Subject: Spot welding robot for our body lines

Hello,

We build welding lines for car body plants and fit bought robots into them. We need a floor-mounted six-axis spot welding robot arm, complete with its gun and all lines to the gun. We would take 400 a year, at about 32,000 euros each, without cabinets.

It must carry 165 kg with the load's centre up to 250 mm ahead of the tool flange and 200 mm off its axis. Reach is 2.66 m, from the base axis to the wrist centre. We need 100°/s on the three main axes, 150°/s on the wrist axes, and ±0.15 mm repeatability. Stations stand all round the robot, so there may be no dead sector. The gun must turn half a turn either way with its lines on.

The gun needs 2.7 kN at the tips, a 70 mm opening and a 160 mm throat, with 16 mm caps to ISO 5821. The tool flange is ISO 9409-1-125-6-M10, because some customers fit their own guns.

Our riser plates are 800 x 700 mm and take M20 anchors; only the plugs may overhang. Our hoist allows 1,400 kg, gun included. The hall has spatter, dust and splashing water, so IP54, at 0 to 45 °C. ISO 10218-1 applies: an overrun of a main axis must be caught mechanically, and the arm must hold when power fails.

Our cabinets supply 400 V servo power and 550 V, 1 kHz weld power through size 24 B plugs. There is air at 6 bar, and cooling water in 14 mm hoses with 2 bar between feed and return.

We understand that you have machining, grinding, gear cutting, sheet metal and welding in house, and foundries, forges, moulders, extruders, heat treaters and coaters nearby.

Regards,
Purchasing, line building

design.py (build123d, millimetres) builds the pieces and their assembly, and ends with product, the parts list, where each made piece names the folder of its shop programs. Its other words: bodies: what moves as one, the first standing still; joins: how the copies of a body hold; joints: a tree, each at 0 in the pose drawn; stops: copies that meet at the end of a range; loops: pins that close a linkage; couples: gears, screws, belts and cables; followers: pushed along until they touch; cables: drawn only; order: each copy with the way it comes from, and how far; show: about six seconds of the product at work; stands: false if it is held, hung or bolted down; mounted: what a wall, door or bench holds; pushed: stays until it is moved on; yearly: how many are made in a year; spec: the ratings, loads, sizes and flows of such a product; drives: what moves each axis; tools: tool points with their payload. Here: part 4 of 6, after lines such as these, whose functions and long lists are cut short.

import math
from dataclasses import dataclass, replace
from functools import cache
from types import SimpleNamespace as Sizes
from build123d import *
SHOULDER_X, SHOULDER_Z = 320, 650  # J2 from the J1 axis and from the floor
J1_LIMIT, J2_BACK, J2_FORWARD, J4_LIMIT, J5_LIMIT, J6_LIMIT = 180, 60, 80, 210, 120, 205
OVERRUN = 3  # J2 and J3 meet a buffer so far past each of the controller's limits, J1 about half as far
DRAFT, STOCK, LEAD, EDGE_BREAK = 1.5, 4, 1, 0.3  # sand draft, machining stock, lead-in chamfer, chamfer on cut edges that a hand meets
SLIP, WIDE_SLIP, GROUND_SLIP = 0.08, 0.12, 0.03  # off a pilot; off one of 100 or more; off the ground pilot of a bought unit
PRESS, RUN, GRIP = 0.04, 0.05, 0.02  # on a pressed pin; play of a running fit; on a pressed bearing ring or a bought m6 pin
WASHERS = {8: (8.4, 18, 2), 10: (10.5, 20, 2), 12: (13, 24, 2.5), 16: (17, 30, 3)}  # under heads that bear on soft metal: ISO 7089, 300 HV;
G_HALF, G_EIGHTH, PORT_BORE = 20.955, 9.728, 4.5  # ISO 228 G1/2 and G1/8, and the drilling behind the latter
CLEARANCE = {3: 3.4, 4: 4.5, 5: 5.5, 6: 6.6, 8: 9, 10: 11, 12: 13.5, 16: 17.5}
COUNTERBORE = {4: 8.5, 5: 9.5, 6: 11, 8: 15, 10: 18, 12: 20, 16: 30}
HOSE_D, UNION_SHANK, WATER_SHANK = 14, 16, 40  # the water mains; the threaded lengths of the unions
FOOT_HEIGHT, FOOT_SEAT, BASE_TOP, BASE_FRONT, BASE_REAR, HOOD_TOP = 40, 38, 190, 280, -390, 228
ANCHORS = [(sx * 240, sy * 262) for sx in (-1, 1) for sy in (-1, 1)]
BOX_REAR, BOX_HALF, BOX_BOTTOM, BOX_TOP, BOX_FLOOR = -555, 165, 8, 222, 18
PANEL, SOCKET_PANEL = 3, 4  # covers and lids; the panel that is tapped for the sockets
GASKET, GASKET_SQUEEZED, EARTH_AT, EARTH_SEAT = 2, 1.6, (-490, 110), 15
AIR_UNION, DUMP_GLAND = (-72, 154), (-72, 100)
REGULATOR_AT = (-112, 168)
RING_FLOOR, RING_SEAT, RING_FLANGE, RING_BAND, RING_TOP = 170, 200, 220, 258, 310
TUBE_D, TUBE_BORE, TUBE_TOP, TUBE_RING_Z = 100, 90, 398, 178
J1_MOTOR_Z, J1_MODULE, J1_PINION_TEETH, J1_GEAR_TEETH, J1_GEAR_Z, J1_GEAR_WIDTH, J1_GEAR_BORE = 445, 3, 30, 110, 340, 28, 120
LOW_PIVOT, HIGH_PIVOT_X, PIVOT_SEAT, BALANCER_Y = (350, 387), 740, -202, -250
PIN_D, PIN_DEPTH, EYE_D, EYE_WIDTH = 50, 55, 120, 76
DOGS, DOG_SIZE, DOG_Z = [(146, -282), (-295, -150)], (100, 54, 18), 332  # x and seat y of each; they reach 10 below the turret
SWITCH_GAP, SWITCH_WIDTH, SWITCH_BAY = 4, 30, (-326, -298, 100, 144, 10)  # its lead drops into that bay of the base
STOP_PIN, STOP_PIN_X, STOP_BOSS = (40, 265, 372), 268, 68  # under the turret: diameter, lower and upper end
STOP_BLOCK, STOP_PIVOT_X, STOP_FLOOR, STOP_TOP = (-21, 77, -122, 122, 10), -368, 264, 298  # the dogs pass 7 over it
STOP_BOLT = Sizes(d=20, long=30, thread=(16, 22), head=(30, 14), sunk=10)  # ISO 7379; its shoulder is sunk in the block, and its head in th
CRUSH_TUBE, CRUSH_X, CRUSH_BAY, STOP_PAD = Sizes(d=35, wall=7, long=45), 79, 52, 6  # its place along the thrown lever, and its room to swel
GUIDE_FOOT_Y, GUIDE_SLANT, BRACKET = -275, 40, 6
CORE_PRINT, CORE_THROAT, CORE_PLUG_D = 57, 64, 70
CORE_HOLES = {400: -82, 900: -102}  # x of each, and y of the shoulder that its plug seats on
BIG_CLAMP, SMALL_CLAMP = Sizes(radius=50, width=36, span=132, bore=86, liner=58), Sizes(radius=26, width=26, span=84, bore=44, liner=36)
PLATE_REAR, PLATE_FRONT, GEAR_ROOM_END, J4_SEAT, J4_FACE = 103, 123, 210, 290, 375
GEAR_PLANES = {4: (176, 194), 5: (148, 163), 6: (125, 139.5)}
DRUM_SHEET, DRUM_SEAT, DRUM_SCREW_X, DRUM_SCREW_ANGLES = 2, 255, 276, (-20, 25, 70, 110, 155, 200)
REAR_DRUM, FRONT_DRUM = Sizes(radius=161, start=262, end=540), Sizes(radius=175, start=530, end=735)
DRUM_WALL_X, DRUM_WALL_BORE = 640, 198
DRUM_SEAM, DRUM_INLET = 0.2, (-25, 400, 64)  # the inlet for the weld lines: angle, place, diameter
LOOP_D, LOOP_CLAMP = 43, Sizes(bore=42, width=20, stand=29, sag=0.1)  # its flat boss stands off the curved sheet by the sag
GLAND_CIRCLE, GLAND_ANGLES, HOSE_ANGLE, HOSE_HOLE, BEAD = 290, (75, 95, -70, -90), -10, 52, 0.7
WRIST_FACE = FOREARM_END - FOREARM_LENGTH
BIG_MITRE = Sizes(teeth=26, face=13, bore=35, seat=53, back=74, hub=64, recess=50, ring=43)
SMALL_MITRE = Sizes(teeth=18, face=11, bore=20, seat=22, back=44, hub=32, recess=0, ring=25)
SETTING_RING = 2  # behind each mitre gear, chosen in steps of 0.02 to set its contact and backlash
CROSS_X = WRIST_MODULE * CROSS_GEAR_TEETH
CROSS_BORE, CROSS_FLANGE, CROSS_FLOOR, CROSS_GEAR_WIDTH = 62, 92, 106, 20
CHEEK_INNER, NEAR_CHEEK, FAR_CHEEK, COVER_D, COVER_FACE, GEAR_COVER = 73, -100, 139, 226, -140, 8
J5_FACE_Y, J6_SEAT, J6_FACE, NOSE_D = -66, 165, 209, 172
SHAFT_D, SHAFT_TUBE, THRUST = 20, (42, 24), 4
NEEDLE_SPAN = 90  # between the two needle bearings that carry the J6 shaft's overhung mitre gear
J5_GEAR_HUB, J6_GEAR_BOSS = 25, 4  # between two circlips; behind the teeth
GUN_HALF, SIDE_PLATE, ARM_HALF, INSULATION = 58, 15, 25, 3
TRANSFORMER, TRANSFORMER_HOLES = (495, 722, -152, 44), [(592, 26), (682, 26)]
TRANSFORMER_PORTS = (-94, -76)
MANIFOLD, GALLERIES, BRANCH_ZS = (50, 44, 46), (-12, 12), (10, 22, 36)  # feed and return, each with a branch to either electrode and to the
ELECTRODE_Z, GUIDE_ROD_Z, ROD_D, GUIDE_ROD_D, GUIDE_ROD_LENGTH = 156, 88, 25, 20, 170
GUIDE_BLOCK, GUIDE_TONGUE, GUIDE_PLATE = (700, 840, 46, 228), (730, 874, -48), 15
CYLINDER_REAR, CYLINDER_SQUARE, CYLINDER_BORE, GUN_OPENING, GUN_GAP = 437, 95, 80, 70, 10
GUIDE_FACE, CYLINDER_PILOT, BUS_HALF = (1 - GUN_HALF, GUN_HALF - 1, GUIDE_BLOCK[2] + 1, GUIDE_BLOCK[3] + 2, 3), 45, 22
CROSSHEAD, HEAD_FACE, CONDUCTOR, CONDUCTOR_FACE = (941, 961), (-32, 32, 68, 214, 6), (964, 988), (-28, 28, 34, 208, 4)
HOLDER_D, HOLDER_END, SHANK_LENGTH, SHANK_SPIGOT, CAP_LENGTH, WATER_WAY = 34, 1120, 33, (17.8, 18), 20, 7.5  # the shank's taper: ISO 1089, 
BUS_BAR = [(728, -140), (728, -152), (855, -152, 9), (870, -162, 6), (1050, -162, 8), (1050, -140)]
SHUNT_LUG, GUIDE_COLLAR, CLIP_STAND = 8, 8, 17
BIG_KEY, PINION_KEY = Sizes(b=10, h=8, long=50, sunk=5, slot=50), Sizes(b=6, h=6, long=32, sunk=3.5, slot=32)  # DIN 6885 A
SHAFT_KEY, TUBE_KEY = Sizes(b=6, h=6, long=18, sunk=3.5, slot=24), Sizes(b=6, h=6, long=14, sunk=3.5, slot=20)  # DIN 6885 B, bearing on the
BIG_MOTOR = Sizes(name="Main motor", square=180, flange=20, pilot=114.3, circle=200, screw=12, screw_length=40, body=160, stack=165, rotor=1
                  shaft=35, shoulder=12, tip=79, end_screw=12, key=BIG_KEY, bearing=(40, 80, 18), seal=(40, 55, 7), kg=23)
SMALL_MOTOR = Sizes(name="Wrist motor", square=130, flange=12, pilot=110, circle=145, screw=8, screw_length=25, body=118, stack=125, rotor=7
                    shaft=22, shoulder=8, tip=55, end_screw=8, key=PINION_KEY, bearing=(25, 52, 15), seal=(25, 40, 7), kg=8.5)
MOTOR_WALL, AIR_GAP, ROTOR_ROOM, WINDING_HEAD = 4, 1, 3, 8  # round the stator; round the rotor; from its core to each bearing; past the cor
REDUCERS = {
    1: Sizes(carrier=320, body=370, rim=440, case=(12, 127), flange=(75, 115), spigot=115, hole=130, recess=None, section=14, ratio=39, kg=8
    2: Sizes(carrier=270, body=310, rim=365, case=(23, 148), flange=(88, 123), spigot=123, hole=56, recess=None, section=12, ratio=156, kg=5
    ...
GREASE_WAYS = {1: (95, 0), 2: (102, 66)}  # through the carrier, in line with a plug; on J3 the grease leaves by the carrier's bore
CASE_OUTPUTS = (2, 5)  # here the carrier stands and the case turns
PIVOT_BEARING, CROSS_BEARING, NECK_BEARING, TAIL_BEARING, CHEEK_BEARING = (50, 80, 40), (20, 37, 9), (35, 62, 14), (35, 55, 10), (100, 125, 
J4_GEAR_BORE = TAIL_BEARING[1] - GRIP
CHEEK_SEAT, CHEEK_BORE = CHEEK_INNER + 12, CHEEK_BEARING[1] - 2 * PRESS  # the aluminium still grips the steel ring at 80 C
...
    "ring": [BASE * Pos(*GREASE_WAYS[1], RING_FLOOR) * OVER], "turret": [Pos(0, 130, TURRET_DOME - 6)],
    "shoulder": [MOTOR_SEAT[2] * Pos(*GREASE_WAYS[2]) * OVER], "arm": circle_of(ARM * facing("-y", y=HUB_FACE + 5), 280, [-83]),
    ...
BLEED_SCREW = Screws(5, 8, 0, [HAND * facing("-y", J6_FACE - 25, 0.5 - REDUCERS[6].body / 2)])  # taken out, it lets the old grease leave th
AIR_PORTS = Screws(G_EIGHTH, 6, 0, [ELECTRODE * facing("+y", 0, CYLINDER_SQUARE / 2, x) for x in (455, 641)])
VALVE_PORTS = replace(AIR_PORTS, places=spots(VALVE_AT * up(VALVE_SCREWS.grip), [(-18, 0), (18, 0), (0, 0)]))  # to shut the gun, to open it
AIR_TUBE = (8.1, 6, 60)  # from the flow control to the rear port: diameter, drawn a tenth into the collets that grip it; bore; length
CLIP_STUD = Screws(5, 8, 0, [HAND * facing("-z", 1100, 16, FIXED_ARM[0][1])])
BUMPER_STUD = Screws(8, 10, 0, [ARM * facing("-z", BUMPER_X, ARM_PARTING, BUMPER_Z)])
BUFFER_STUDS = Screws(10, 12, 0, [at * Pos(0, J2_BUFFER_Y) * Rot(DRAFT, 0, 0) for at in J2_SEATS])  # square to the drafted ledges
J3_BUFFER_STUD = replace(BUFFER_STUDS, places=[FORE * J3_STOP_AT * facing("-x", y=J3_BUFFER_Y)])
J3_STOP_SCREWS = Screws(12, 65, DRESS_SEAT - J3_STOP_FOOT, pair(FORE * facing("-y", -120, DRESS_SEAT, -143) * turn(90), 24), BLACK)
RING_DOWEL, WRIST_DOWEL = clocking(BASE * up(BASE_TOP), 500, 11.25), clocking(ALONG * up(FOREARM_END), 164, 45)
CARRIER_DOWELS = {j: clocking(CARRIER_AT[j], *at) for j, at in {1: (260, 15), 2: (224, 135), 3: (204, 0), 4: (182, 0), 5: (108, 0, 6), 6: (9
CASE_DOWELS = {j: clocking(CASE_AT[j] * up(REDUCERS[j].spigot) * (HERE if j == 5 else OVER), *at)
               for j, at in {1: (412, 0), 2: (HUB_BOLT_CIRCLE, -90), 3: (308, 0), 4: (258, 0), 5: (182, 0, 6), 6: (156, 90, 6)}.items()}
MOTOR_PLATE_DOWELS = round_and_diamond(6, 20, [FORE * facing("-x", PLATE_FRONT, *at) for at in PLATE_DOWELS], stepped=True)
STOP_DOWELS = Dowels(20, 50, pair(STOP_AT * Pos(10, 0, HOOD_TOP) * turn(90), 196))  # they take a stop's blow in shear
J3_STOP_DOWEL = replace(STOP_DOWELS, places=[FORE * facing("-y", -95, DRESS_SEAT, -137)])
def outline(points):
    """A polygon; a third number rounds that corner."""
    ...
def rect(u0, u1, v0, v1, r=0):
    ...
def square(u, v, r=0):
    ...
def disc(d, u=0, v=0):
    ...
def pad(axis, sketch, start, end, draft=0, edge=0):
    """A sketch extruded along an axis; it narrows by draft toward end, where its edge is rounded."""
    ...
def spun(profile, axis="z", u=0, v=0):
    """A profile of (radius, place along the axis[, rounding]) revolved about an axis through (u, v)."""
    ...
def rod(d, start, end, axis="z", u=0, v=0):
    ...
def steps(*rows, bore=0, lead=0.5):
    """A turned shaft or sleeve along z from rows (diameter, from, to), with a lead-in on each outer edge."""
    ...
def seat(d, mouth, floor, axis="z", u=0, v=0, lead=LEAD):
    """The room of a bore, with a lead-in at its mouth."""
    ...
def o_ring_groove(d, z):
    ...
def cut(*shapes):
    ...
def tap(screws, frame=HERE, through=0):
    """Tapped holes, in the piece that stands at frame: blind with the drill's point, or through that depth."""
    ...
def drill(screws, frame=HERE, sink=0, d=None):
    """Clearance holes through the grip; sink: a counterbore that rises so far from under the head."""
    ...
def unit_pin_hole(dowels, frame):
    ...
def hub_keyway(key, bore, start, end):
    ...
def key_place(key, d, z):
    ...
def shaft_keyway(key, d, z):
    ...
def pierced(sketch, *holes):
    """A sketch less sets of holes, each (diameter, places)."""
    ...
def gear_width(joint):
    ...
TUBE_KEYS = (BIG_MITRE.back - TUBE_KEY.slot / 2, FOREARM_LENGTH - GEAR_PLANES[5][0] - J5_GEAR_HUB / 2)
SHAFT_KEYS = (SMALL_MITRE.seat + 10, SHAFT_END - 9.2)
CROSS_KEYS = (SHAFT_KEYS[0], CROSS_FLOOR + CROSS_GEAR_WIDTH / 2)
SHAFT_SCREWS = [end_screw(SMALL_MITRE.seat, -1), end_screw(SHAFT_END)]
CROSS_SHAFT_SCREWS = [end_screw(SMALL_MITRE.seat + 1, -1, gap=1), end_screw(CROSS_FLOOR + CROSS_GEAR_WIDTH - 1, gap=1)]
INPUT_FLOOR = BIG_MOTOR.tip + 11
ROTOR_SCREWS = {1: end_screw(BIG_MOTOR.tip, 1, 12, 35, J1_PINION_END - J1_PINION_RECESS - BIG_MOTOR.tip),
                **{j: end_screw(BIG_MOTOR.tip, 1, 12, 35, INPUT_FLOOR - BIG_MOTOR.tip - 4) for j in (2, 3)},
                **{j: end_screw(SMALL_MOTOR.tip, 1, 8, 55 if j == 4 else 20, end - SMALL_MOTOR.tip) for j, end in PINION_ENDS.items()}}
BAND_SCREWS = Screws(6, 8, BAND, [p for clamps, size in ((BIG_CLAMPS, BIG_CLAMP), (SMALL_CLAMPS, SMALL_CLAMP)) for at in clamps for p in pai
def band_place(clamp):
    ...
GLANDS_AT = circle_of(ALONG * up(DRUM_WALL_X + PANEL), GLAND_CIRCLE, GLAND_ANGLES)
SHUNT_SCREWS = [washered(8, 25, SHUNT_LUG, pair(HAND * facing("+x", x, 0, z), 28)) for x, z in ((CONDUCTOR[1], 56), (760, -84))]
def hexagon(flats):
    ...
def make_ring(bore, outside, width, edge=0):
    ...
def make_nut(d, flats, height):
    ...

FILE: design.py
def make_lip_seal(bore, outside, width):
    """The air side lies on z = 0; the lip is drawn free, smaller than its shaft."""
    section = [(1, 0), (1, 1), (0.75, 1), (0.72, 0.3), (0.35, 0.3), (0.35, 0.95), (0.2, 0.95), (-0.04, 0.72), (0.2, 0.3), (0.2, 0)]
    return spun([((bore + f * (outside - bore)) / 2, g * width) for f, g in section])


def make_electrode_cap():
    return spun([(6, 0), (8, 0), (8, CAP_LENGTH - 6, 4), (3, CAP_LENGTH), (0, CAP_LENGTH), (0, 10), (5.5, 10)])


def make_grease_plug():
    with BuildPart() as plug:
        add(steps((14, -12, 0), (19, 0, 3)))
        cut(pad("z", hexagon(6), -4, 3))
    return plug.part


def make_core_plug():
    """Drawn nearly as fitted: free, it is 0.3 over size."""
    return spun([(0, 0), (CORE_PLUG_D / 2 + PRESS, 0, 2), (CORE_PLUG_D / 2 + PRESS, 8), (CORE_PLUG_D / 2 - 1.5, 8), (CORE_PLUG_D / 2 - 1.5, 1.5), (0, 1.5)])


def make_bumper(sizes, stud):
    d, high = sizes
    return spun([(0, -stud.length), (stud.d / 2, -stud.length), (stud.d / 2, 0), (d / 2, 0), (d / 2, high, high / 4), (0, high)])


def make_shoulder_screw():
    long, (head, high) = STOP_BOLT.long, STOP_BOLT.head
    with BuildPart() as bolt:
        add(steps((STOP_PIVOT.d, -STOP_PIVOT.length, 0), (STOP_BOLT.d - RUN, 0, long), (head, long, long + high)))
        cut(pad("z", hexagon(10), long + high / 2, long + high))
    return bolt.part


def make_stop_pad():
    """Its stem is drawn free, larger than the tube's bore."""
    return steps((CRUSH_TUBE.d, -STOP_PAD, 0), (CRUSH_TUBE.d - 2 * CRUSH_TUBE.wall + 0.5, 0, 8), lead=LEAD)


def make_union(d, shank):
    """A bulkhead union with a push-in socket at each end; its shoulder lies on z = 0."""
    with BuildPart() as union:
        add(steps((18.5, -shank - 18, -shank), (d, -shank, 0), (24, 0, 30), bore=11))
        add(make_nut(20, 27, 8))
        cut(rod(HOSE_D, -shank - 18, -shank), rod(HOSE_D, 12, 30))
    return union.part


def make_weld_connector():
    """Socket and plug, mated; the socket's shoulder lies on z = 0."""
    with BuildPart() as connector:
        add(steps((17, -34, -UNION_SHANK), (20, -UNION_SHANK, 0), (24, 0, 16), (30, 16, 44), (20, 44, 58), lead=1))
        add(make_nut(20, 27, 8))
    return connector.part


def make_earth_bushing():
    """The earth core is bolted to each end, under a boot: it has no plug, and fits no weld connector."""
    with BuildPart() as bushing:
        add(steps((17, -34, -UNION_SHANK), (20, -UNION_SHANK, 0), (26, 0, 40), (18, 40, 58), lead=2))
        add(make_nut(20, 27, 8))
    return bushing.part


def make_loop_clamp():
    """Its rubber lining grips the sleeve of the loop; the face of its boss lies on z = 0."""
    centre = LOOP_CLAMP.sag - LOOP_CLAMP.stand
    with BuildPart() as ring:
        add(rod(LOOP_CLAMP.bore + 8, -LOOP_CLAMP.width / 2, LOOP_CLAMP.width / 2, "x", 0, centre))
        add(rod(12, centre, 0))
        cut(rod(LOOP_CLAMP.bore, -LOOP_CLAMP.width, LOOP_CLAMP.width, "x", 0, centre), rod(LOOP_SCREW.d, centre, 0))
    return ring.part


def make_gland():
    """An M20 bulkhead fitting; its shoulder lies on z = 0."""
    with BuildPart() as gland:
        add(spun([(7, -12), (10, -12), (10, 0), (12, 0), (12, 14), (14, 14), (14, 36, 5), (7, 36)]))
        add(make_nut(20, 27, 8))
    return gland.part


def make_hose_grommet():
    hole, bore = HOSE_HOLE / 2, 22
    return spun([(bore, -3), (hole - 1, -3), (hole + BEAD, 0), (hole, 0), (hole, PANEL), (hole + 2.5, PANEL), (hole + 2.5, PANEL + 3), (bore, PANEL + 3)])


def make_drum_grommet():
    """As it lies in the curved sheet."""
    (_, z, d), inside, outside = DRUM_INLET, 2 * REAR_DRUM.radius, 2 * (REAR_DRUM.radius + DRUM_SHEET)
    with BuildPart() as grommet:
        for wide, low, high in ((d + 2 * BEAD, inside - 4, inside), (d, inside - 2, outside + 2), (d + 8, outside, outside + 6)):
            add(rod(wide, 100, 200, "y", 0, z) & steps((high, z - d, z + d), bore=low, lead=0))
        cut(rod(d - 8, 100, 200, "y", 0, z))
    return grommet.part


def make_earth_lug():
    with BuildPart() as lug:
        add(make_ring(6.4, 12, 1))
        add(pad("y", outline([(5, 0), (7, 0), (7, 10), (6, 10), (6, 1), (5, 1)]), -2.4, 2.4))
        add(Pos(10.5, 0, 8) * make_ring(6, 8.5, 12))
    return lug.part


def make_elbow_fitting():
    with BuildPart() as fitting:
        add(steps((G_EIGHTH, -AIR_PORTS.length, 5), (14, 5, 21), lead=0))
        extrude(hexagon(13), 5)
        add(rod(13, 0, 22, "x", 0, 13))
        cut(rod(5, -AIR_PORTS.length, 13), rod(8, 0, 22, "x", 0, 13))
    return fitting.part


# ---------------------------------------------------------------- servo motors: the shaft points along +z from the flange
def power_socket(m):
    return facing("+x", m.brake[0] / 2 + 2, 0, -(m.stack + m.brake[1]) / 2)


def encoder_socket(m):
    return facing("+x", m.encoder[0] / 2 + 2, 0, 26 - m.encoder[1]) if m is BIG_MOTOR else up(-m.encoder[1] - 2) * OVER


SOCKET_THREAD = (23, 10)  # M23 x 1


def motor_socket():
    return steps((26, -5, 0), (SOCKET_THREAD[0], 0, SOCKET_THREAD[1]), lead=0)


def motor_bearings(m):
    return [up(-m.bearing[2] - 4), up(4 - m.stack)]


def motor_core(m):
    end = m.bearing[2] + 4 + ROTOR_ROOM
    return end - m.stack, -end


def motor_seal(m):
    """Flush with the pilot's face, its lip toward the grease."""
    return up(4 - m.seal[2])


def make_motor_frame(m):
    half, flat, (low, high) = m.body / 2, 0.24 * m.body, motor_core(m)
    with BuildPart() as frame:
        add(pad("z", square(m.square, m.square, m.square / 9), -m.flange, 0))
        add(pad("z", outline([(half, flat), (flat, half), (-flat, half), (-half, flat), (-half, -flat), (-flat, -half), (flat, -half), (half, -flat)]), -m.stack, -m.flange))
        add(steps((m.encoder[0], -m.encoder[1], -m.brake[1]), (m.brake[0], -m.brake[1], -m.stack + 5), lead=4))
        add(steps((m.pilot - GROUND_SLIP, -1, 4)))
        add([at * motor_socket() for at in (power_socket(m), encoder_socket(m))])
        heads = [at for d, z in (m.brake, m.encoder) for at in circle_of(up(-z) * OVER, d - 15, 4, 45)]  # of the screws that hold the brake's and the encoder's covers
        add([at * (rod(5.5, 0, 3) - pad("z", hexagon(2.5), 1, 3)) for at in heads])
        cut(steps((m.encoder[0] - 12, 6 - m.encoder[1], 6 - m.brake[1]), (m.brake[0] - 12, 6 - m.brake[1], -m.stack), (m.bearing[1] - 6, -m.stack, 4 - m.stack), (m.bearing[1], 4 - m.stack, low - ROTOR_ROOM),
                  (m.body - 2 * MOTOR_WALL, low - ROTOR_ROOM, high + ROTOR_ROOM), (m.bearing[1], high + ROTOR_ROOM, -4), (m.bearing[0] + 1, -4, 4), lead=0))
        cut(steps((m.body - 2 * MOTOR_WALL, low - WINDING_HEAD - ROTOR_ROOM, high + WINDING_HEAD + ROTOR_ROOM), bore=m.rotor, lead=0))
        cut(motor_seal(m) * rod(m.seal[1], 0, m.seal[2]))
        cut(*(at * rod(CLEARANCE[m.screw], 0, -m.flange) for at in circle_of(HERE, m.circle, 4, 45)))
    return frame.part


def make_motor_stator(m):
    outside, bore, (low, high) = m.body - 2 * MOTOR_WALL, m.rotor + 2 * AIR_GAP, motor_core(m)
    with BuildPart() as stator:
        add(steps((outside, low, high), bore=bore, lead=0))
        add(steps((outside - 6, low - WINDING_HEAD, high + WINDING_HEAD), bore=bore + 4, lead=0))
    return stator.part


def make_motor_brake(m):
    return steps((m.brake[0] - 12, 6 - m.brake[1], -m.stack), bore=m.shaft + 1, lead=0)


def make_motor_encoder(m):
    return steps((m.encoder[0] - 12, 18 - m.encoder[1], -m.brake[1] - 4), bore=11, lead=0)


def make_motor_bearing(m):
    return make_ring(m.bearing[0] + RUN, *m.bearing[1:])


def motor_key_z(m):
    return m.tip - m.key.long / 2 - 5


def make_motor_rotor(m):
    low, high = motor_core(m)
    with BuildPart() as rotor:
        add(steps((10, 20 - m.encoder[1], 4 - m.brake[1]), (m.shaft, 4 - m.brake[1], 4 - m.stack), (m.bearing[0], 4 - m.stack, low - ROTOR_ROOM), (m.bearing[0] + 6, low - ROTOR_ROOM, low), (m.rotor, low, high),
                  (m.bearing[0] + 6, high, high + ROTOR_ROOM), (m.bearing[0], high + ROTOR_ROOM, m.shoulder), (m.shaft, m.shoulder, m.tip)))
        cut(*(at * rod(m.rotor // 5, low, high) for at in circle_of(HERE, 2 * m.rotor // 3, 8)))  # they keep its inertia low
        shaft_keyway(m.key, m.shaft, motor_key_z(m))
        tap(rotor_thread(m))
    return rotor.part


def rotor_thread(m):
    return Screws(m.end_screw, 2 * m.end_screw + 1, 0, [up(m.tip)])


def make_motor_plug():
    with BuildPart() as plug:
        add(spun([(0, SOCKET_THREAD[1]), (SOCKET_THREAD[0] / 2, SOCKET_THREAD[1]), (SOCKET_THREAD[0] / 2, 0), (14, 0), (14, 14), (12, 15), (12, 26), (9, 34), (0, 34)]))
    return plug.part


# ---------------------------------------------------------------- cycloidal reducers: z runs in from the carrier's face
def reducer_seats(j):
    """Where the lip seal and the two main bearings begin."""
    r = REDUCERS[j]
    return r.case[0], r.case[0] + r.section + 1, r.case[1] - 2 * r.section - 8


def main_bearing(j):
    r = REDUCERS[j]
    return r.carrier, r.carrier + 2 * r.section, 1.5 * r.section


def o_ring_z(j):
    r = REDUCERS[j]
    return r.spigot + (6 if r.spigot == r.flange[1] else -6)


def make_main_bearing(j):
    return make_ring(*main_bearing(j))


def make_reducer_seal(j):
    return make_lip_seal(*main_bearing(j)[:2], REDUCERS[j].section)


def make_o_ring(d):
    with BuildPart() as ring:
        Torus((d - O_RING_GROOVE + O_RING_CORD) / 2, O_RING_CORD / 2)
    return ring.part


def make_reducer_case(j):
    r, (_, first, second), (_, outside, width) = REDUCERS[j], reducer_seats(j), main_bearing(j)
    with BuildPart() as case:
        add(steps((r.body - GROUND_SLIP, r.case[0], r.flange[0]), (r.rim, *r.flange), (r.body - GROUND_SLIP, r.flange[1], r.case[1])))
        cut(steps((outside, r.case[0], first + width), (r.carrier + r.section, first + width, second), (outside, second, r.case[1]), lead=0))
        cut(o_ring_groove(r.body, o_ring_z(j)))
        if j in CASE_OUTPUTS:
            add(steps((outside + 2, r.case[1] - 3, r.case[1]), bore=r.hole + 0.5, lead=0))
        if j == 2:
            cut(*(at * rod(40, r.case[1] - 3, r.case[1]) for at in circle_of(HERE, 236, 12)))
        unit_pin_hole(CASE_DOWELS[j], CASE_AT[j])
        if j == 5:
            cut(*(CASE_AT[j].inverse() * at * rod(COUNTERBORE[10], 50, 70) for at in CARRIER_SCREWS[j].places))
        if j == 6:
            cut(CASE_AT[j].inverse() * BLEED_SCREW.places[0] * rod(COUNTERBORE[5], 0, 2))
            tap(BLEED_SCREW, CASE_AT[j], through=12)
        if j < 4:
            tap(CASE_SCREWS[j], CASE_AT[j], through=r.flange[1] - r.flange[0])
        else:
            drill(CASE_SCREWS[j], CASE_AT[j])
    return case.part


def make_reducer_carrier(j):
    """With its cranks and cycloid discs."""
    r, end = REDUCERS[j], reducer_seats(j)[2] + main_bearing(j)[2]
    with BuildPart() as carrier:
        add(steps((r.carrier - GROUND_SLIP, 0, end), (r.carrier + 4, end, r.case[1] - 4), bore=r.hole + 0.1))
        if r.recess:
            cut(seat(r.recess[0], 0, r.recess[1], lead=0.5))
        if j in GREASE_WAYS:
            cut(rod(12, 0, r.case[1], "z", *GREASE_WAYS[j]))
        unit_pin_hole(CARRIER_DOWELS[j], CARRIER_AT[j])
        if j in THROUGH_BOLTED:
            drill(CARRIER_SCREWS[j], CARRIER_AT[j], sink=20)
        else:
            tap(CARRIER_SCREWS[j], CARRIER_AT[j])
        if j == 6:
            cut(rod(36, r.case[1], J6_FACE - CROSS_X - SMALL_MITRE.back - 1))
        if j in INPUT_COLLARS:
            cut(rod(r.hole + 8.1, INPUT_COLLARS[j] - 0.05, INPUT_COLLARS[j] + 8.05))
    return carrier.part


INPUT_COLLARS = {1: 60, 4: 50, 5: 30, 6: 20}  # the inputs that run in the reducer's own bearing


def make_reducer_input(j):
    r = REDUCERS[j]
    with BuildPart() as shaft:
        if j in (2, 3):  # sits on the motor's shaft, measured from the motor's flange
            add(steps((r.hole - 2, BIG_MOTOR.shoulder, {2: 200, 3: 250}[j]), bore=CLEARANCE[12]))
            cut(rod(BIG_MOTOR.shaft, 0, BIG_MOTOR.tip + 1), rod(22, INPUT_FLOOR, 260))
            hub_keyway(BIG_KEY, BIG_MOTOR.shaft, 0, BIG_MOTOR.tip + 1)
        elif j == 1:
            face = J1_GEAR_Z - RING_SEAT
            add(steps((r.hole, 15, face - 13), (170, face - 13, face), (J1_GEAR_BORE - GROUND_SLIP, face, face + 10), bore=TUBE_D + 6))
            tap(J1_GEAR_SCREWS, CASE_AT[1], through=13)
        elif j == 4:
            face = J4_FACE - GEAR_PLANES[4][1]
            add(steps((r.hole, 8, face - 11), (92, face - 11, face), (J4_GEAR_BORE - GROUND_SLIP, face, face + gear_width(4) - TAIL_BEARING[2]), bore=48))
            tap(J4_GEAR_SCREWS, CASE_AT[4], through=11)
        else:  # carries a mitre gear, measured from its apex
            gear, at = (BIG_MITRE, J5_INPUT_AT) if j == 5 else (SMALL_MITRE, J6_INPUT_AT)
            slot = gear.seat - GEAR_CLIP[1] - 0.1
            nose = [(gear.bore, gear.seat - 4, slot), (GEAR_CLIP[0], slot, gear.seat)] if j == 5 else []
            add(steps(*nose, (gear.bore, gear.seat + (j == 6), gear.back), (r.hole, gear.back, gear.back + (52 if j == 5 else 40))))
            shaft_keyway(TUBE_KEY if j == 5 else SHAFT_KEY, gear.bore, TUBE_KEYS[0] if j == 5 else SHAFT_KEYS[0])
            if j == 6:
                tap(CROSS_SHAFT_SCREWS[0])
        if j in INPUT_COLLARS:
            add((at.inverse() * CASE_AT[j] if j > 4 else HERE) * steps((r.hole + 8, INPUT_COLLARS[j], INPUT_COLLARS[j] + 8), bore=r.hole - 2, lead=0))
    return shaft.part


# ---------------------------------------------------------------- gas balancer: x runs from each eye toward the other
def balancer_length(lean):
    x, z = polar(HIGH_PIVOT_X, 90 + lean)
    return math.hypot(SHOULDER_X + x - LOW_PIVOT[0], SHOULDER_Z + z - LOW_PIVOT[1])


BALANCER_LONGEST = HIGH_PIVOT_X + math.hypot(LOW_PIVOT[0] - SHOULDER_X, LOW_PIVOT[1] - SHOULDER_Z) + 3
BALANCER_SHORTEST, PLUNGER, PISTON = balancer_length(-J2_FORWARD - 4 * OVERRUN), 450, 30  # it has stroke left with the J2 buffer crushed flat


def balancer_eye(side):
    """side: where its grease nipple, DIN 71412 A, points."""
    with BuildPart() as eye:
        add(steps((EYE_D, -EYE_WIDTH / 2, EYE_WIDTH / 2), bore=72, lead=2))
        nipple = facing(side) * up(EYE_D / 2)
        add([nipple * pad("z", hexagon(9), -1, 4), nipple * steps((4.8, 4, 7), (6.5, 7, 10))])
        cut(seat(PIVOT_BEARING[1], EYE_WIDTH / 2, -PIVOT_BEARING[2] / 2), nipple * rod(2, 10, -EYE_D / 4))
        tap(CAP_SCREWS)
    return eye.part


def make_balancer_barrel():
    with BuildPart() as barrel:
        add(balancer_eye("+y"))
        add(spun([(0, 48), (28, 48), (28, 118, 6), (42, 128, 12), (42, 664, 3), (0, 664)], "x"))
        cut(rod(66.1, BALANCER_SHORTEST - PLUNGER - PISTON, BALANCER_LONGEST - PLUNGER, "x"), rod(50.1, 500, 700, "x"))
        tap(CAP_SCREWS)
    return barrel.part


def make_balancer_rod():
    with BuildPart() as plunger:
        add(balancer_eye("-y"))
        add(spun([(0, 48), (28, 48), (28, 64), (47, 72, 4), (47, 360), (44, 360), (44, 82), (25, 82), (25, PLUNGER), (33, PLUNGER), (33, PLUNGER + PISTON), (0, PLUNGER + PISTON)], "x"))
        tap(CAP_SCREWS)
    return plunger.part


# ---------------------------------------------------------------- other bought units
def make_panel_socket():
    with BuildPart() as socket:
        extrude(square(44, 140, 4), SOCKET_SCREWS.grip)
        extrude(square(42, 118, 5), 28)
        extrude(square(34, 110, 3), -16)
        cut(pad("z", square(35, 111, 3), 28, 14))
        drill(SOCKET_SCREWS)
    return socket.part


def make_air_regulator():
    """Filter bowl below, knob above, gauge toward the rear, dump valve at the outlet; y points down."""
    with BuildPart() as unit:
        extrude(rect(-9, 9, -14, 42, 3), REGULATOR_SCREWS.grip)
        add(pad("z", rect(-62, 9, -4, 32, 3), 3, 20))
        add(pad("z", rect(-66, -22, -14, 34, 5), 18, 72))
        add(spun([(0, -78), (15, -78, 3), (18, -14), (16, -14), (16, 64, 8), (4, 64), (4, 72), (0, 72)], "y", -44, 50))
        add([pad("z", rect(-24, -4, *ys, 3), 36, 66) for ys in ((-8, 28), (26, 58))])
        add(Pos(-44, 4) * steps((14, 70, 88), (40, 88, 112), lead=2))
        drill(REGULATOR_SCREWS, PANEL_AT * Pos(*REGULATOR_AT) * OVER)
    return unit.part


def make_zone_switch():
    with BuildPart() as switch:
        extrude(rect(-62, 0, -SWITCH_WIDTH / 2, SWITCH_WIDTH / 2, 6), SWITCH_SCREWS.grip)
        add(pad("z", square(SWITCH_WIDTH, SWITCH_WIDTH, 6), 0, 58, 0, 1))
        add(pad("z", disc(SWITCH_WIDTH - 3), 50, DOG_Z - DOG_SIZE[1] / 2 - SWITCH_GAP - HOOD_TOP, 0, 2))
        drill(SWITCH_SCREWS, SWITCH_AT)
    return switch.part


def make_transformer():
    rear, front, low, high = TRANSFORMER
    with BuildPart() as transformer:
        add(pad("x", rect(-GUN_HALF, GUN_HALF, low, high, 4), rear, front))
        add(pad("x", rect(-GUN_HALF - 4, GUN_HALF + 4, low - 4, -112, 3), rear + 2, front))
        add([pad("x", rect(-24, 24, z, z + 28), front, 760) for z in (BUS_BAR[0][1], -98)])  # secondary terminals
        add([rod(40, rear - 45, rear, "x", 0, z) for z in (8, -85)])  # primary and earth terminals, water in and out
        cut(*(rod(HOSE_D, rear - 45, rear - 27, "x", 0, z) for z in TRANSFORMER_PORTS))
        for screws in (TRANSFORMER_SCREWS, TERMINAL_SCREWS, SHUNT_SCREWS[1]):
            tap(screws, HAND)
    return transformer.part


def make_shunt_lug():
    with BuildPart() as lug:
        extrude(pierced(square(48, 26, 2), (CLEARANCE[8], [(-14, 0), (14, 0)])), SHUNT_LUG)
    return lug.part


GUN_PISTON, GUN_STROKE = (575, 605), 100  # 20 is left for cap wear and the spring of the arm


def make_cylinder_body():
    front, side = GUIDE_BLOCK[0], square(CYLINDER_SQUARE, CYLINDER_SQUARE, 8)
    with BuildPart() as body:
        add([pad("z", side, a, b) for a, b in ((CYLINDER_REAR, 473), (622, 660), (front - 22, front))])
        add(steps((CYLINDER_BORE + 7, CYLINDER_REAR, front), (CYLINDER_PILOT - SLIP, front, front + 12), lead=0))
        add([rod(11, CYLINDER_REAR + 1, front - 22, "z", *at) for at in corners(36, 36)])
        cut(rod(CYLINDER_BORE + 0.1, GUN_PISTON[0] - GUN_OPENING, GUN_PISTON[1] - GUN_OPENING + GUN_STROKE), rod(ROD_D + 0.1, 600, 720))
        tap(CYLINDER_SCREWS, ELECTRODE)
        tap(AIR_PORTS, ELECTRODE)
        for at, room in zip(AIR_PORTS.places, (520, 615)):
            x = (ELECTRODE.inverse() * at).position.Z
            cut(rod(3.6, 24, 45, "y", 0, x), rod(5, x - 3 * (room > x) + 3 * (room < x), room, "z", 0, 28))
    return body.part


def make_cylinder_rod():
    with BuildPart() as piston:
        add(steps((CYLINDER_BORE, *GUN_PISTON), (ROD_D, GUN_PISTON[1], CROSSHEAD[0])))
        tap(replace(ROD_SCREWS, places=ROD_SCREWS.places[:1]), ELECTRODE)
    return piston.part


def make_air_valve():
    with BuildPart() as valve:
        extrude(square(60, 54, 3), VALVE_SCREWS.grip)
        add(pad("z", rect(-76, -30, -14, 14, 3), 17, 40))  # both pilot coils
        add([rod(12, 26, 46, "y", x, 15) for x in (-18, 18)])  # silencers in the two exhausts
        drill(VALVE_SCREWS, VALVE_AT)
        tap(VALVE_PORTS, VALVE_AT)
    return valve.part


def make_flow_control():
    """In the line that shuts the gun: it sets how fast the caps meet."""
    with BuildPart() as control:
        add(steps((16, -22, -8), (13, -8, 8), (16, 8, 22), lead=LEAD))
        add(rod(9, 0, 20, "y"))
        cut(steps((8, -22, -8), (5, -8, 8), (8, 8, 22), lead=0))
    return control.part


def make_air_tube():
    return steps((AIR_TUBE[0], -AIR_TUBE[2], 0), bore=AIR_TUBE[1], lead=0)


def make_hose_clip():
    with BuildPart() as clip:
        add(steps((CLIP_STUD.d, -CLIP_STUD.length, 0), (12, 0, CLIP_STAND), lead=0))
        add(rod(14, -12, 12, "x", 0, CLIP_STAND))
        cut(rod(8, -12, 12, "x", 0, CLIP_STAND))
    return clip.part


def make_water_manifold():
    """Mains and transformer at the rear, electrodes at the front."""
    long, wide, high = MANIFOLD
    with BuildPart() as manifold:
        extrude(square(long, wide, 2), high)
        for y in GALLERIES:
            cut(rod(11, 4, high - 4, "z", 0, y), *(rod(HOSE_D, -long / 2, 0, "x", y, z) for z in BRANCH_ZS[::2]), *(rod(8, long / 2, 0, "x", y, z) for z in BRANCH_ZS[:2]))
        drill(MANIFOLD_SCREWS, MANIFOLD_AT)
    return manifold.part


# ---------------------------------------------------------------- assembly: each copy's place and body, in the order of fitting
# Flat faces that close a gear room (motor flanges, carriers, cartridges, motor plate, wrist covers) go on liquid gasket.
PLACES, BODIES, JOINS, SCREW_SIZES = {}, {"base": []}, [], {}
X, Y, Z, BACK, NEAR, DOWN = (1, 0, 0), (0, 1, 0), (0, 0, 1), (-1, 0, 0), (0, -1, 0), (0, 0, -1)


def point(frame, *at):
    return list((frame * Pos(*at)).position) if at else list(frame.position)


def way(frame, vector=Z):
    return list(((frame * Pos(*vector)).position - frame.position).normalized())


def fit(piece, body, *places):
    """Adds copies of a piece to a body, and gives their names."""
    known = PLACES.setdefault(piece, [])
    names = [f"{piece}-{len(known) + k + 1}" for k in range(len(places))]
    known += places
    BODIES.setdefault(body, []).extend(names)
    return names


def step(names, frame, vector, travel):
    return [{"put": names, "from": way(frame, vector), "travel": travel}]


def put(piece, body, places, vector=Z, travel=60, pressed=None):
    """Copies that come from vector, in their own coordinates. Pressed bushes and seals are drawn without their oversize."""
    places = places if isinstance(places, list) else [places]
    names = fit(piece, body, *places)
    JOINS.extend([name, pressed, "press"] for name in names if pressed)
    return step(names, places[0], vector, travel)


def bench(name, steps_aside, frame, vector, travel):
    return [{"group": name, "steps": steps_aside}, *step(["@" + name], frame, vector, travel)]

def screw(screws, body, travel=0):
    piece, sides, order = f"{screws.kind} M{screws.d}x{screws.length}", {}, []
    SCREW_SIZES[piece] = screws
    for at in screws.places:
        sides.setdefault(tuple(round(c, 3) for c in way(at)), []).append(at * up(screws.grip))
    for places in sides.values():
        if screws.washer:
            order += put(f"Washer M{screws.d}", body, [at * up(-WASHERS[screws.d][2]) for at in places], Z, 25)
        order += put(piece, body, places, Z, travel or screws.length + 2)
    return order


def dowel(dowels, body, *hosts, kind="Dowel"):
    """Presses the pins into their hosts, an equal share in each."""
    share, kinds = len(dowels.places) // len(hosts), dict.fromkeys(dowels.diamonds, "Diamond pin")
    return [s for k, at in enumerate(dowels.places) for s in put(f"{kinds.get(k, kind)} {dowels.d}x{dowels.length}", body, at * up(-dowels.length / 2), Z, 1.5 * dowels.length, hosts[k // share])]


def retain(screws, frame, body):
    at = frame * screws.places[0] * up(screws.grip - (3 if screws.d == 8 else 4))
    return put(f"End washer M{screws.d}", body, at, Z, 25) + screw(screws.at(frame), body)


def slipped_in(piece, body, at, *moves):
    """A copy that comes by several moves, listed from its place outward."""
    return [{"put": fit(piece, body, at), "path": [list((at * Pos(*move)).position - at.position) for move in moves]}]


def key(piece, size, d, z, frame, body, back=0):
    return slipped_in(piece, body, frame * key_place(size, d, z), (0, 0, size.sunk + 0.5), (0, back or -30, 0) if back or body.endswith("input") else (0, 0, 30))


def bearing(piece, at, outer_body, inner_body, vector=Z, travel=60, housing=None, shaft=None):
    (outer,), (inner,) = fit(f"{piece} outer ring", outer_body, at), fit(f"{piece} inner ring", inner_body, at)
    JOINS.extend([ring, seat_on, "press"] for ring, seat_on in ((outer, housing), (inner, shaft)) if seat_on)
    return step([outer, inner], at, vector, travel)


def motor(j, body):
    """The motor gets its pinion on the bench."""
    m, at, rotor = BIG_MOTOR if j < 4 else SMALL_MOTOR, MOTOR_AT[j], f"J{j} rotor"
    unit = [n for part in ("frame", "stator", "brake", "encoder") for n in fit(f"{m.name} {part}", body, at)]
    unit += fit(f"{m.name} bearing", body, *(at * p for p in motor_bearings(m))) + fit(f"{m.name} rotor", rotor, ROTOR_AT[j]) + fit(f"{m.name} seal", body, at * motor_seal(m))
    aside = [{"put": unit}, *key("Main motor key" if j < 4 else "Wrist motor key", m.key, m.shaft, motor_key_z(m), ROTOR_AT[j], rotor)]
    if j in (2, 3):
        aside += put(f"J{j} reducer input", rotor, ROTOR_AT[j], Z, 90) + screw(ROTOR_SCREWS[j].at(ROTOR_AT[j]), rotor)
    else:
        aside += put(f"J{j} pinion", rotor, ROTOR_AT[j], Z, 90) + retain(ROTOR_SCREWS[j], ROTOR_AT[j], rotor)
    plugs = [s for socket in (power_socket(m), encoder_socket(m)) for s in put("Motor plug", body, at * socket, Z, 12)]
    return bench(f"J{j} motor", aside, at, DOWN, 260 if j < 4 else 110) + screw(MOTOR_SCREWS[j], body) + plugs


def reducer(j, case_body, carrier_body):
    at, (seal, *bearings) = CASE_AT[j], reducer_seats(j)
    unit = fit(f"J{j} reducer case", case_body, at) + fit(f"J{j} reducer carrier", carrier_body, CARRIER_AT[j])
    unit += fit(f"J{j} main bearing", case_body, *(at * up(z) for z in bearings)) + fit(f"J{j} reducer seal", case_body, at * up(seal))
    if j in INPUT_COLLARS:
        unit += fit(f"J{j} reducer input", f"J{j} input", {5: J5_INPUT_AT, 6: J6_INPUT_AT}.get(j, at))
    return [{"put": unit + fit(f"J{j} O-ring", case_body, at * up(o_ring_z(j)))}]


def big_mitre(at, body):
    order = put("Setting ring 35", body, at * up(BIG_MITRE.back - SETTING_RING), DOWN, 40) + key("Tube key", TUBE_KEY, BIG_MITRE.bore, TUBE_KEYS[0], at, body)
    return order + put("J5 mitre gear", body, at, DOWN) + put("Circlip 35", body, at * up(BIG_MITRE.seat - GEAR_CLIP[1]), DOWN, 30)


def small_mitre(at, body, screws, ring="Setting ring 20"):
    order = put(ring, body, at * up(SMALL_MITRE.back - SETTING_RING), DOWN, 40) + key("Gear key", SHAFT_KEY, SHAFT_D, SHAFT_KEYS[0], at, body)
    return order + put("J6 mitre gear", body, at, DOWN, 40) + retain(screws, at, body)


def cross_shaft(cartridge, seat_at, at, housing, body):
    """A cartridge with its shaft, bearings and mitre gear."""
    aside = put(cartridge, housing, seat_at) + put("Cross shaft", body, at, Z, 100)
    aside += bearing("Cross bearing", at * up(SMALL_MITRE.back), housing, body, DOWN, housing=f"{cartridge}-1")
    aside += bearing("Cross bearing", at * up(CROSS_FLOOR - CROSS_BEARING[2]), housing, body, housing=f"{cartridge}-1")
    return bench(cartridge, aside + small_mitre(at, body, CROSS_SHAFT_SCREWS[0]) + key("Gear key", SHAFT_KEY, SHAFT_D, CROSS_KEYS[1], at, body), at, Z, 130)


def clamp(at, body, size=BIG_CLAMP):
    big = size is BIG_CLAMP
    liner = put("Clamp liner" if big else "Harness liner", body, at * facing("-y", z=size.radius), Y, 20)
    band = put("Sleeve band" if big else "Harness band", body, at * band_place(size), Z, 2 * size.radius + 5)
    JOINS.append([liner[0]["put"][0], band[0]["put"][0], "glue"])  # a cushioned clamp: the rubber is bonded to the band
    return liner + band + screw(replace(BAND_SCREWS, places=pair(at, size.span)), body)


def bulkhead(piece, body, places, wall):
    return put(piece, body, places, Z, 40) + put("Gland nut", body, [at * up(-wall) * OVER for at in places], Z, 34)


def base_steps():
    seats = [BASE * Pos(x, y, FOOT_SEAT) for x, y in ANCHORS]
    order = put("Base", "base", BASE) + put("Anchor stud", "base", [at * up(90) for at in seats], Z, 45) + put("Anchor washer", "base", seats, Z, 95)
    for z in (3, 21, 39):
        order += put("Anchor nut", "base", [at * up(z) * turn(z) for at in seats], Z, 92 - z)
    ring = put("J1 ring", "base", BASE) + dowel(CARRIER_DOWELS[1], "base", "J1 ring-1") + bench("J1 reducer", reducer(1, "turret", "base"), BASE, Z, 150) + screw(CARRIER_SCREWS[1], "base")
    ring += put("J1 ring seal", "base", up(RING_TOP) * OVER, DOWN, 60, "J1 ring-1")
    ring += bench("cable tube", put("Cable tube", "base", BASE) + put("Tube O-ring", "base", up(TUBE_RING_Z), Z, 230), BASE, DOWN, 240) + screw(TUBE_SCREWS, "base")
    ring += put("J1 gear", "J1 input", GEAR_AT[1], Z, 80) + screw(J1_GEAR_SCREWS, "J1 input") + put("Grease plug", "base", GREASE_PLUGS["ring"])
    order += put("Water union", "base", WATER_AT, Z, 70) + dowel(RING_DOWEL, "base", "Base-1")
    order += bench("J1 bearing", ring, BASE, Z, 200) + screw(RING_SCREWS, "base") + put("Zone switch", "base", SWITCH_AT) + screw(SWITCH_SCREWS, "base")
    stop = put("Stop block", "base", STOP_AT) + put("Crush tube", "base", CRUSH_AT, NEAR, 40) + screw(CRUSH_SCREW.at(*CRUSH_AT), "base")
    stop += [s for k, at in enumerate(CRUSH_AT, 1) for s in put("Stop pad", "base", at, DOWN, 12, f"Crush tube-{k}")]
    order += dowel(STOP_DOWELS, "base", "Base-1", kind="Hardened dowel") + bench("J1 stop", stop, STOP_AT, Z, 100) + screw(STOP_SCREWS, "base", 60)
    order += put("Stop lever", "stop lever", STOP_AT * up(STOP_FLOOR)) + put("Shoulder screw", "base", STOP_PIVOT.places, Z, 70)
    order += bench("box", put("Connector box", "base", BASE) + put("Cable transit", "base", TRANSIT_AT, Z, 20, "Connector box-1"), BASE, BACK, 60) + screw(BOX_SCREWS, "base")
    order += put("Board spacer", "base", BOARD_SCREWS.places, Z, 220) + put("Backup board", "base", BOARD_AT, Z, 220) + screw(BOARD_SCREWS, "base")
    order += [s for at in EARTH_LUGS for s in put("Earth lug", "base", at, Z, 220)] + put("Toothed washer", "base", EARTH_LUGS[1] * up(1), Z, 30) + screw(EARTH_SCREW, "base")
    panel = put("Connector panel", "base", PANEL_AT) + put("Panel socket", "base", SOCKETS_AT) + screw(SOCKET_SCREWS.at(*SOCKETS_AT), "base")
    panel += bulkhead("Bulkhead union", "base", [PANEL_AT * Pos(*AIR_UNION) * OVER], SOCKET_PANEL) + bulkhead("Cable gland", "base", [PANEL_AT * Pos(*DUMP_GLAND) * OVER], SOCKET_PANEL)
    order += put("Panel gasket", "base", BASE * facing("+x", BOX_REAR - GASKET), DOWN) + bench("panel", panel, PANEL_AT, DOWN, 60) + screw(PANEL_SCREWS, "base")
    order += put("Air regulator", "base", PANEL_AT * Pos(*REGULATOR_AT) * OVER) + screw(REGULATOR_SCREWS, "base")
    order += put("Lid gasket", "base", BASE * up(BOX_TOP)) + put("Box lid", "base", BASE * up(BOX_TOP + GASKET_SQUEEZED)) + screw(LID_SCREWS, "base")
    return order + put("Front cover", "base", BASE * facing("+x", BASE_FRONT)) + screw(FRONT_SCREWS, "base")


def turret_steps():
    aside = put("Turret", "turret", TURRET) + put("Lip seal 100", "turret", up(374 + BIG_SEAL[2]) * OVER, Z, 90, "Turret-1") + put("Pivot pin", "turret", LOW_EYE, Z, 80, "Turret-1")
    aside += put("Stop pin", "turret", Pos(STOP_PIN_X, 0), DOWN, 60, "Turret-1") + dowel(CASE_DOWELS[1], "turret", "Turret-1") + dowel(CARRIER_DOWELS[2], "turret", "Turret-1")
    aside += [s for at in BUFFER_STUDS.places for s in put("J2 buffer", "turret", at, Z, 20)] + put("Grease plug", "turret", GREASE_PLUGS["shoulder"])
    order = bench("turret", aside, TURRET, Z, 200) + screw(CASE_SCREWS[1], "turret") + motor(1, "turret") + put("Grease plug", "turret", GREASE_PLUGS["turret"])
    order += put("Zone dog", "turret", DOGS_AT) + screw(DOG_SCREWS.at(*DOGS_AT), "turret")
    order += slipped_in("Cable guide", "turret", GUIDE_AT, (0, 0, 3), (-500, 0, 0)) + screw(GUIDE_SCREWS, "turret") + clamp(RISER_CLAMP, "turret")
    stay = put("Clamp stay", "turret", STAY_AT) + clamp(SMALL_CLAMPS[4], "turret", SMALL_CLAMP)
    order += bench("stay", stay, STAY_AT, X, 80) + screw(STAY_SCREWS, "turret", 170) + clamp(TURRET_CLAMP, "turret")
    return order + bench("J2 reducer", reducer(2, "lower arm", "turret"), TURRET, NEAR, 200) + screw(CARRIER_SCREWS[2], "turret") + motor(2, "turret")


def arm_steps():
    aside = put("Lower arm", "lower arm", ARM) + put("Pivot pin", "lower arm", HIGH_EYE, Z, 120, "Lower arm-1")
    aside += put("Core plug", "lower arm", [ARM * facing("+y", x, y) for x, y in CORE_HOLES.items()], Z, 30, "Lower arm-1")
    aside += put("Grease plug", "lower arm", GREASE_PLUGS["arm"] + GREASE_PLUGS["arm head"]) + put("Bumper", "lower arm", BUMPER_STUD.places)
    aside += dowel(CASE_DOWELS[2], "lower arm", "Lower arm-1") + dowel(CARRIER_DOWELS[3], "lower arm", "Lower arm-1")
    order = bench("lower arm", aside, ARM, NEAR, 200) + screw(CASE_SCREWS[2], "lower arm")
    order += step(fit("Balancer barrel", "balancer barrel", BARREL_AT) + fit("Balancer rod", "balancer rod", PLUNGER_AT), BARREL_AT, Z, 120)
    for at, eye, link, pin in ((PLUNGER_AT, "balancer rod", "turret", "Pivot pin-1"), (BARREL_AT, "balancer barrel", "lower arm", "Pivot pin-2")):
        order += bearing("Pivot bearing", at * up(-PIVOT_BEARING[2] / 2), eye, link, Z, 70, shaft=pin) + put("Circlip 50", link, at * up(PIVOT_BEARING[2] / 2), Z, 30)
        order += put("Pivot cap", eye, at) + screw(CAP_SCREWS.at(at), eye)
    return order + bench("J3 reducer", reducer(3, "elbow", "lower arm"), ARM, Y, 200) + screw(CARRIER_SCREWS[3], "lower arm")


def elbow_steps():
    housing = put("Elbow housing", "elbow", FORE) + dowel(CASE_DOWELS[3], "elbow", "Elbow housing-1") + dowel(CASE_DOWELS[4], "elbow", "Elbow housing-1")
    housing += dowel(J3_STOP_DOWEL, "elbow", "Elbow housing-1", kind="Hardened dowel") + put("J3 stop block", "elbow", FORE * J3_STOP_AT, NEAR) + screw(J3_STOP_SCREWS, "elbow")
    housing += put("J3 buffer", "elbow", J3_BUFFER_STUD.places, Z, 20)
    order = bench("elbow housing", housing, FORE, Y, 200) + screw(CASE_SCREWS[3], "elbow") + motor(3, "elbow") + put("Grease plug", "elbow", GREASE_PLUGS["elbow"])
    aside = put("Forearm", "forearm", ALONG) + dowel(CARRIER_DOWELS[4], "forearm", "Forearm-1") + dowel(WRIST_DOWEL, "forearm", "Forearm-1")
    aside += bench("J4 reducer", reducer(4, "elbow", "forearm"), FORE, BACK, 60) + screw(CARRIER_SCREWS[4], "forearm") + put("J4 gear", "J4 input", GEAR_AT[4], DOWN) + screw(J4_GEAR_SCREWS, "J4 input")
    order += bench("forearm", aside, FORE, X, 200) + screw(CASE_SCREWS[4], "elbow")
    half = put("Rear drum", "elbow", ALONG) + put("Loop clamp", "elbow", LOOP_CLAMPS[0], DOWN, 30) + screw(LOOP_SCREW.at(LOOP_CLAMPS[0]), "elbow")
    order += bench("rear drum", half, ALONG, X, 200) + put("Drum cover", "elbow", ALONG, BACK, 200) + screw(DRUM_SCREWS, "elbow")
    order += put("Drum strap", "elbow", STRAPS_AT) + screw(STRAP_SCREWS.at(*STRAPS_AT), "elbow") + put("Drum grommet", "elbow", ALONG * turn(DRUM_INLET[0] - 90), Y, 20)
    drum = put("Drum wall", "forearm", ALONG * up(DRUM_WALL_X)) + put("Front drum", "forearm", ALONG, Z, 130)
    drum += put("Loop clamp", "forearm", LOOP_CLAMPS[1], NEAR, 70) + screw(LOOP_SCREW.at(LOOP_CLAMPS[1]), "forearm")
    drum += bulkhead("Cable gland", "forearm", GLANDS_AT[:2], PANEL) + bulkhead("Bulkhead union", "forearm", GLANDS_AT[2:], PANEL)
    drum += put("Hose grommet", "forearm", circle_of(ALONG * up(DRUM_WALL_X), GLAND_CIRCLE, [HOSE_ANGLE]), Z, 100)
    JOINS.extend([["Hose grommet-1", "Drum wall-1", "snap"], ["Drum grommet-1", "Rear drum-1", "snap"]])
    JOINS.append(["Front drum-1", "Drum wall-1", "weld"])  # TIG, stitched
    return order + bench("front drum", drum, FORE, X, 465) + screw(WALL_SCREWS, "forearm")


def wrist_steps():
    at, end = SHAFTS_AT, NECK_SCREWS.grip - WRIST_FACE
    shafts = put("Neck cartridge", "forearm", at) + put("Lip seal 40", "forearm", at * up(end - 1) * OVER, DOWN, 20, "Neck cartridge-1") + put("J5 shaft", "J5 shaft", at, Z, 160)
    shafts += bearing("Neck bearing", at * up(BIG_MITRE.back), "forearm", "J5 shaft", DOWN, housing="Neck cartridge-1")
    shafts += big_mitre(at, "J5 shaft")
    for depth in (NEEDLE_SPAN, 0):
        shafts += put("Needle bearing", "J5 shaft", at * up(SMALL_MITRE.back + THRUST + 1 + depth), DOWN, 50 + depth, "J5 shaft-1")
    shafts += put("Needle bearing", "J5 shaft", at * up(TUBE_END - NEEDLE_BEARING[2] - 1), Z, 30, "J5 shaft-1") + put("Thrust bearing", "J6 shaft", at * up(SMALL_MITRE.back), DOWN, 30)
    shafts += bench("J6 shaft", put("J6 shaft", "J6 shaft", at) + small_mitre(at, "J6 shaft", SHAFT_SCREWS[0], "Thrust ring"), at, DOWN, 1020)
    wrist = put("Wrist body", "forearm", WRIST) + dowel(CARRIER_DOWELS[5], "forearm", "Wrist body-1") + bench("drive shafts", shafts, at, Z, 200) + screw(NECK_SCREWS, "forearm")
    order = bench("wrist body", wrist, FORE, X, 900) + screw(WRIST_SCREWS, "forearm")

    order += put("Tilt housing", "wrist", HAND, X, 220) + cross_shaft("Trunnion", WRIST * facing("+y"), IDLER_AT, "forearm", "J6 idler") + screw(TRUNNION_SCREWS, "forearm")
    order += put("Lip seal 100", "wrist", HAND * facing("+y", y=CHEEK_INNER), Z, 70, "Tilt housing-1")
    order += bearing("Cheek bearing", HAND * facing("+y", y=CHEEK_SEAT), "wrist", "forearm", housing="Tilt housing-1")  # the trunnion slides in it
    order += put("Snap ring 125", "wrist", HAND * facing("+y", y=CHEEK_RING.y), Z, 50)
    order += dowel(CASE_DOWELS[5], "wrist", "Tilt housing-1") + dowel(CASE_DOWELS[6], "wrist", "Tilt housing-1")
    aside = reducer(5, "wrist", "forearm") + big_mitre(J5_INPUT_AT, "J5 input")
    order += bench("J5 reducer", aside, HAND, NEAR, 120) + screw(CARRIER_SCREWS[5], "forearm") + screw(CASE_SCREWS[5], "wrist")
    order += put("Wrist cover", "wrist", COVER_AT) + screw(COVER_SCREWS, "wrist") + put("Grease plug", "wrist", GREASE_PLUGS["wrist cover"])
    order += cross_shaft("Cross cartridge", HAND * facing("+y", CROSS_X), CROSS_AT, "wrist", "J6 cross shaft") + screw(CROSS_SCREWS, "wrist")
    for shaft, body in ((IDLER_AT, "J6 idler"), (CROSS_AT, "J6 cross shaft")):
        order += put("Cross gear", body, shaft * up(CROSS_FLOOR)) + retain(CROSS_SHAFT_SCREWS[1], shaft, body)
    order += put("Gear cover", "wrist", GEAR_COVER_AT) + screw(GEAR_COVER_SCREWS, "wrist") + put("Grease plug", "wrist", GREASE_PLUGS["gear cover"])
    order += bench("J6 reducer", reducer(6, "wrist", "flange") + small_mitre(J6_INPUT_AT, "J6 input", CROSS_SHAFT_SCREWS[0]), HAND, X, 100) + screw(CASE_SCREWS[6], "wrist")
    order += screw(BLEED_SCREW, "wrist") + [s for at in GREASE_PLUGS["nose"] for s in put("Grease plug", "wrist", at, Z, 20)]
    order += bench("tool flange", put("Tool flange", "flange", HAND * facing("+x")) + dowel(CARRIER_DOWELS[6], "flange", "Tool flange-1"), HAND, X, 60) + screw(CARRIER_SCREWS[6], "flange")

    order += bearing("Tail bearing", GEAR_AT[4], "J4 input", "J5 shaft", DOWN, 90, housing="J4 gear-1") + put("Circlip 35", "J5 shaft", GEAR_AT[5] * up(J5_GEAR_HUB), DOWN, 70)
    order += key("Tube key", TUBE_KEY, BIG_MITRE.bore, TUBE_KEYS[1], at, "J5 shaft", 70) + put("J5 gear", "J5 shaft", GEAR_AT[5], DOWN, 80)
    order += put("Circlip 35", "J5 shaft", GEAR_AT[5] * up(-GEAR_CLIP[1]), DOWN, 40) + put("Thrust bearing", "J6 shaft", at * up(TUBE_END), Z, 40)
    order += put("End shim", "J6 shaft", at * up(TUBE_END + THRUST), Z, 40)
    order += key("Gear key", SHAFT_KEY, SHAFT_D, SHAFT_KEYS[1], at, "J6 shaft", 40) + put("J6 gear", "J6 shaft", GEAR_AT[6], DOWN) + retain(SHAFT_SCREWS[1], at, "J6 shaft")
    order += dowel(MOTOR_PLATE_DOWELS, "elbow", "Elbow housing-1")
    order += put("Motor plate", "elbow", FORE, BACK) + screw(PLATE_SCREWS, "elbow") + put("Grease plug", "elbow", GREASE_PLUGS["motor plate"])
    return order + motor(4, "elbow") + motor(5, "elbow") + motor(6, "elbow")


def dress_steps():
    order = put("Rail post", "lower arm", RAIL_SCREWS.places) + screw(POST_SCREWS, "lower arm") + put("Dress rail", "lower arm", RAIL_AT) + screw(RAIL_SCREWS, "lower arm")
    for big, small in zip(BIG_CLAMPS[2:4], SMALL_CLAMPS):
        order += clamp(big, "lower arm") + clamp(small, "lower arm", SMALL_CLAMP)
    order += put("Elbow bracket", "elbow", DRESS_AT, Z, 10) + screw(DRESS_SCREWS, "elbow") + clamp(BIG_CLAMPS[4], "elbow") + clamp(SMALL_CLAMPS[2], "elbow", SMALL_CLAMP)
    order += put("Junction plate", "elbow", JUNCTION_AT) + screw(JUNCTION_SCREWS, "elbow") + bulkhead("Weld connector", "elbow", JUNCTIONS_AT[:2], BRACKET)
    order += bulkhead("Earth bushing", "elbow", JUNCTIONS_AT[2:], BRACKET)
    order += put("Earth lug", "elbow", JUNCTION_LUG, Z, 20) + put("Toothed washer", "elbow", JUNCTION_LUG * up(1), Z, 20) + screw(JUNCTION_EARTH, "elbow")
    return order + put("Hose guard", "wrist", GUARD_AT) + screw(GUARD_SCREWS, "wrist") + clamp(SMALL_CLAMPS[3], "wrist", SMALL_CLAMP)
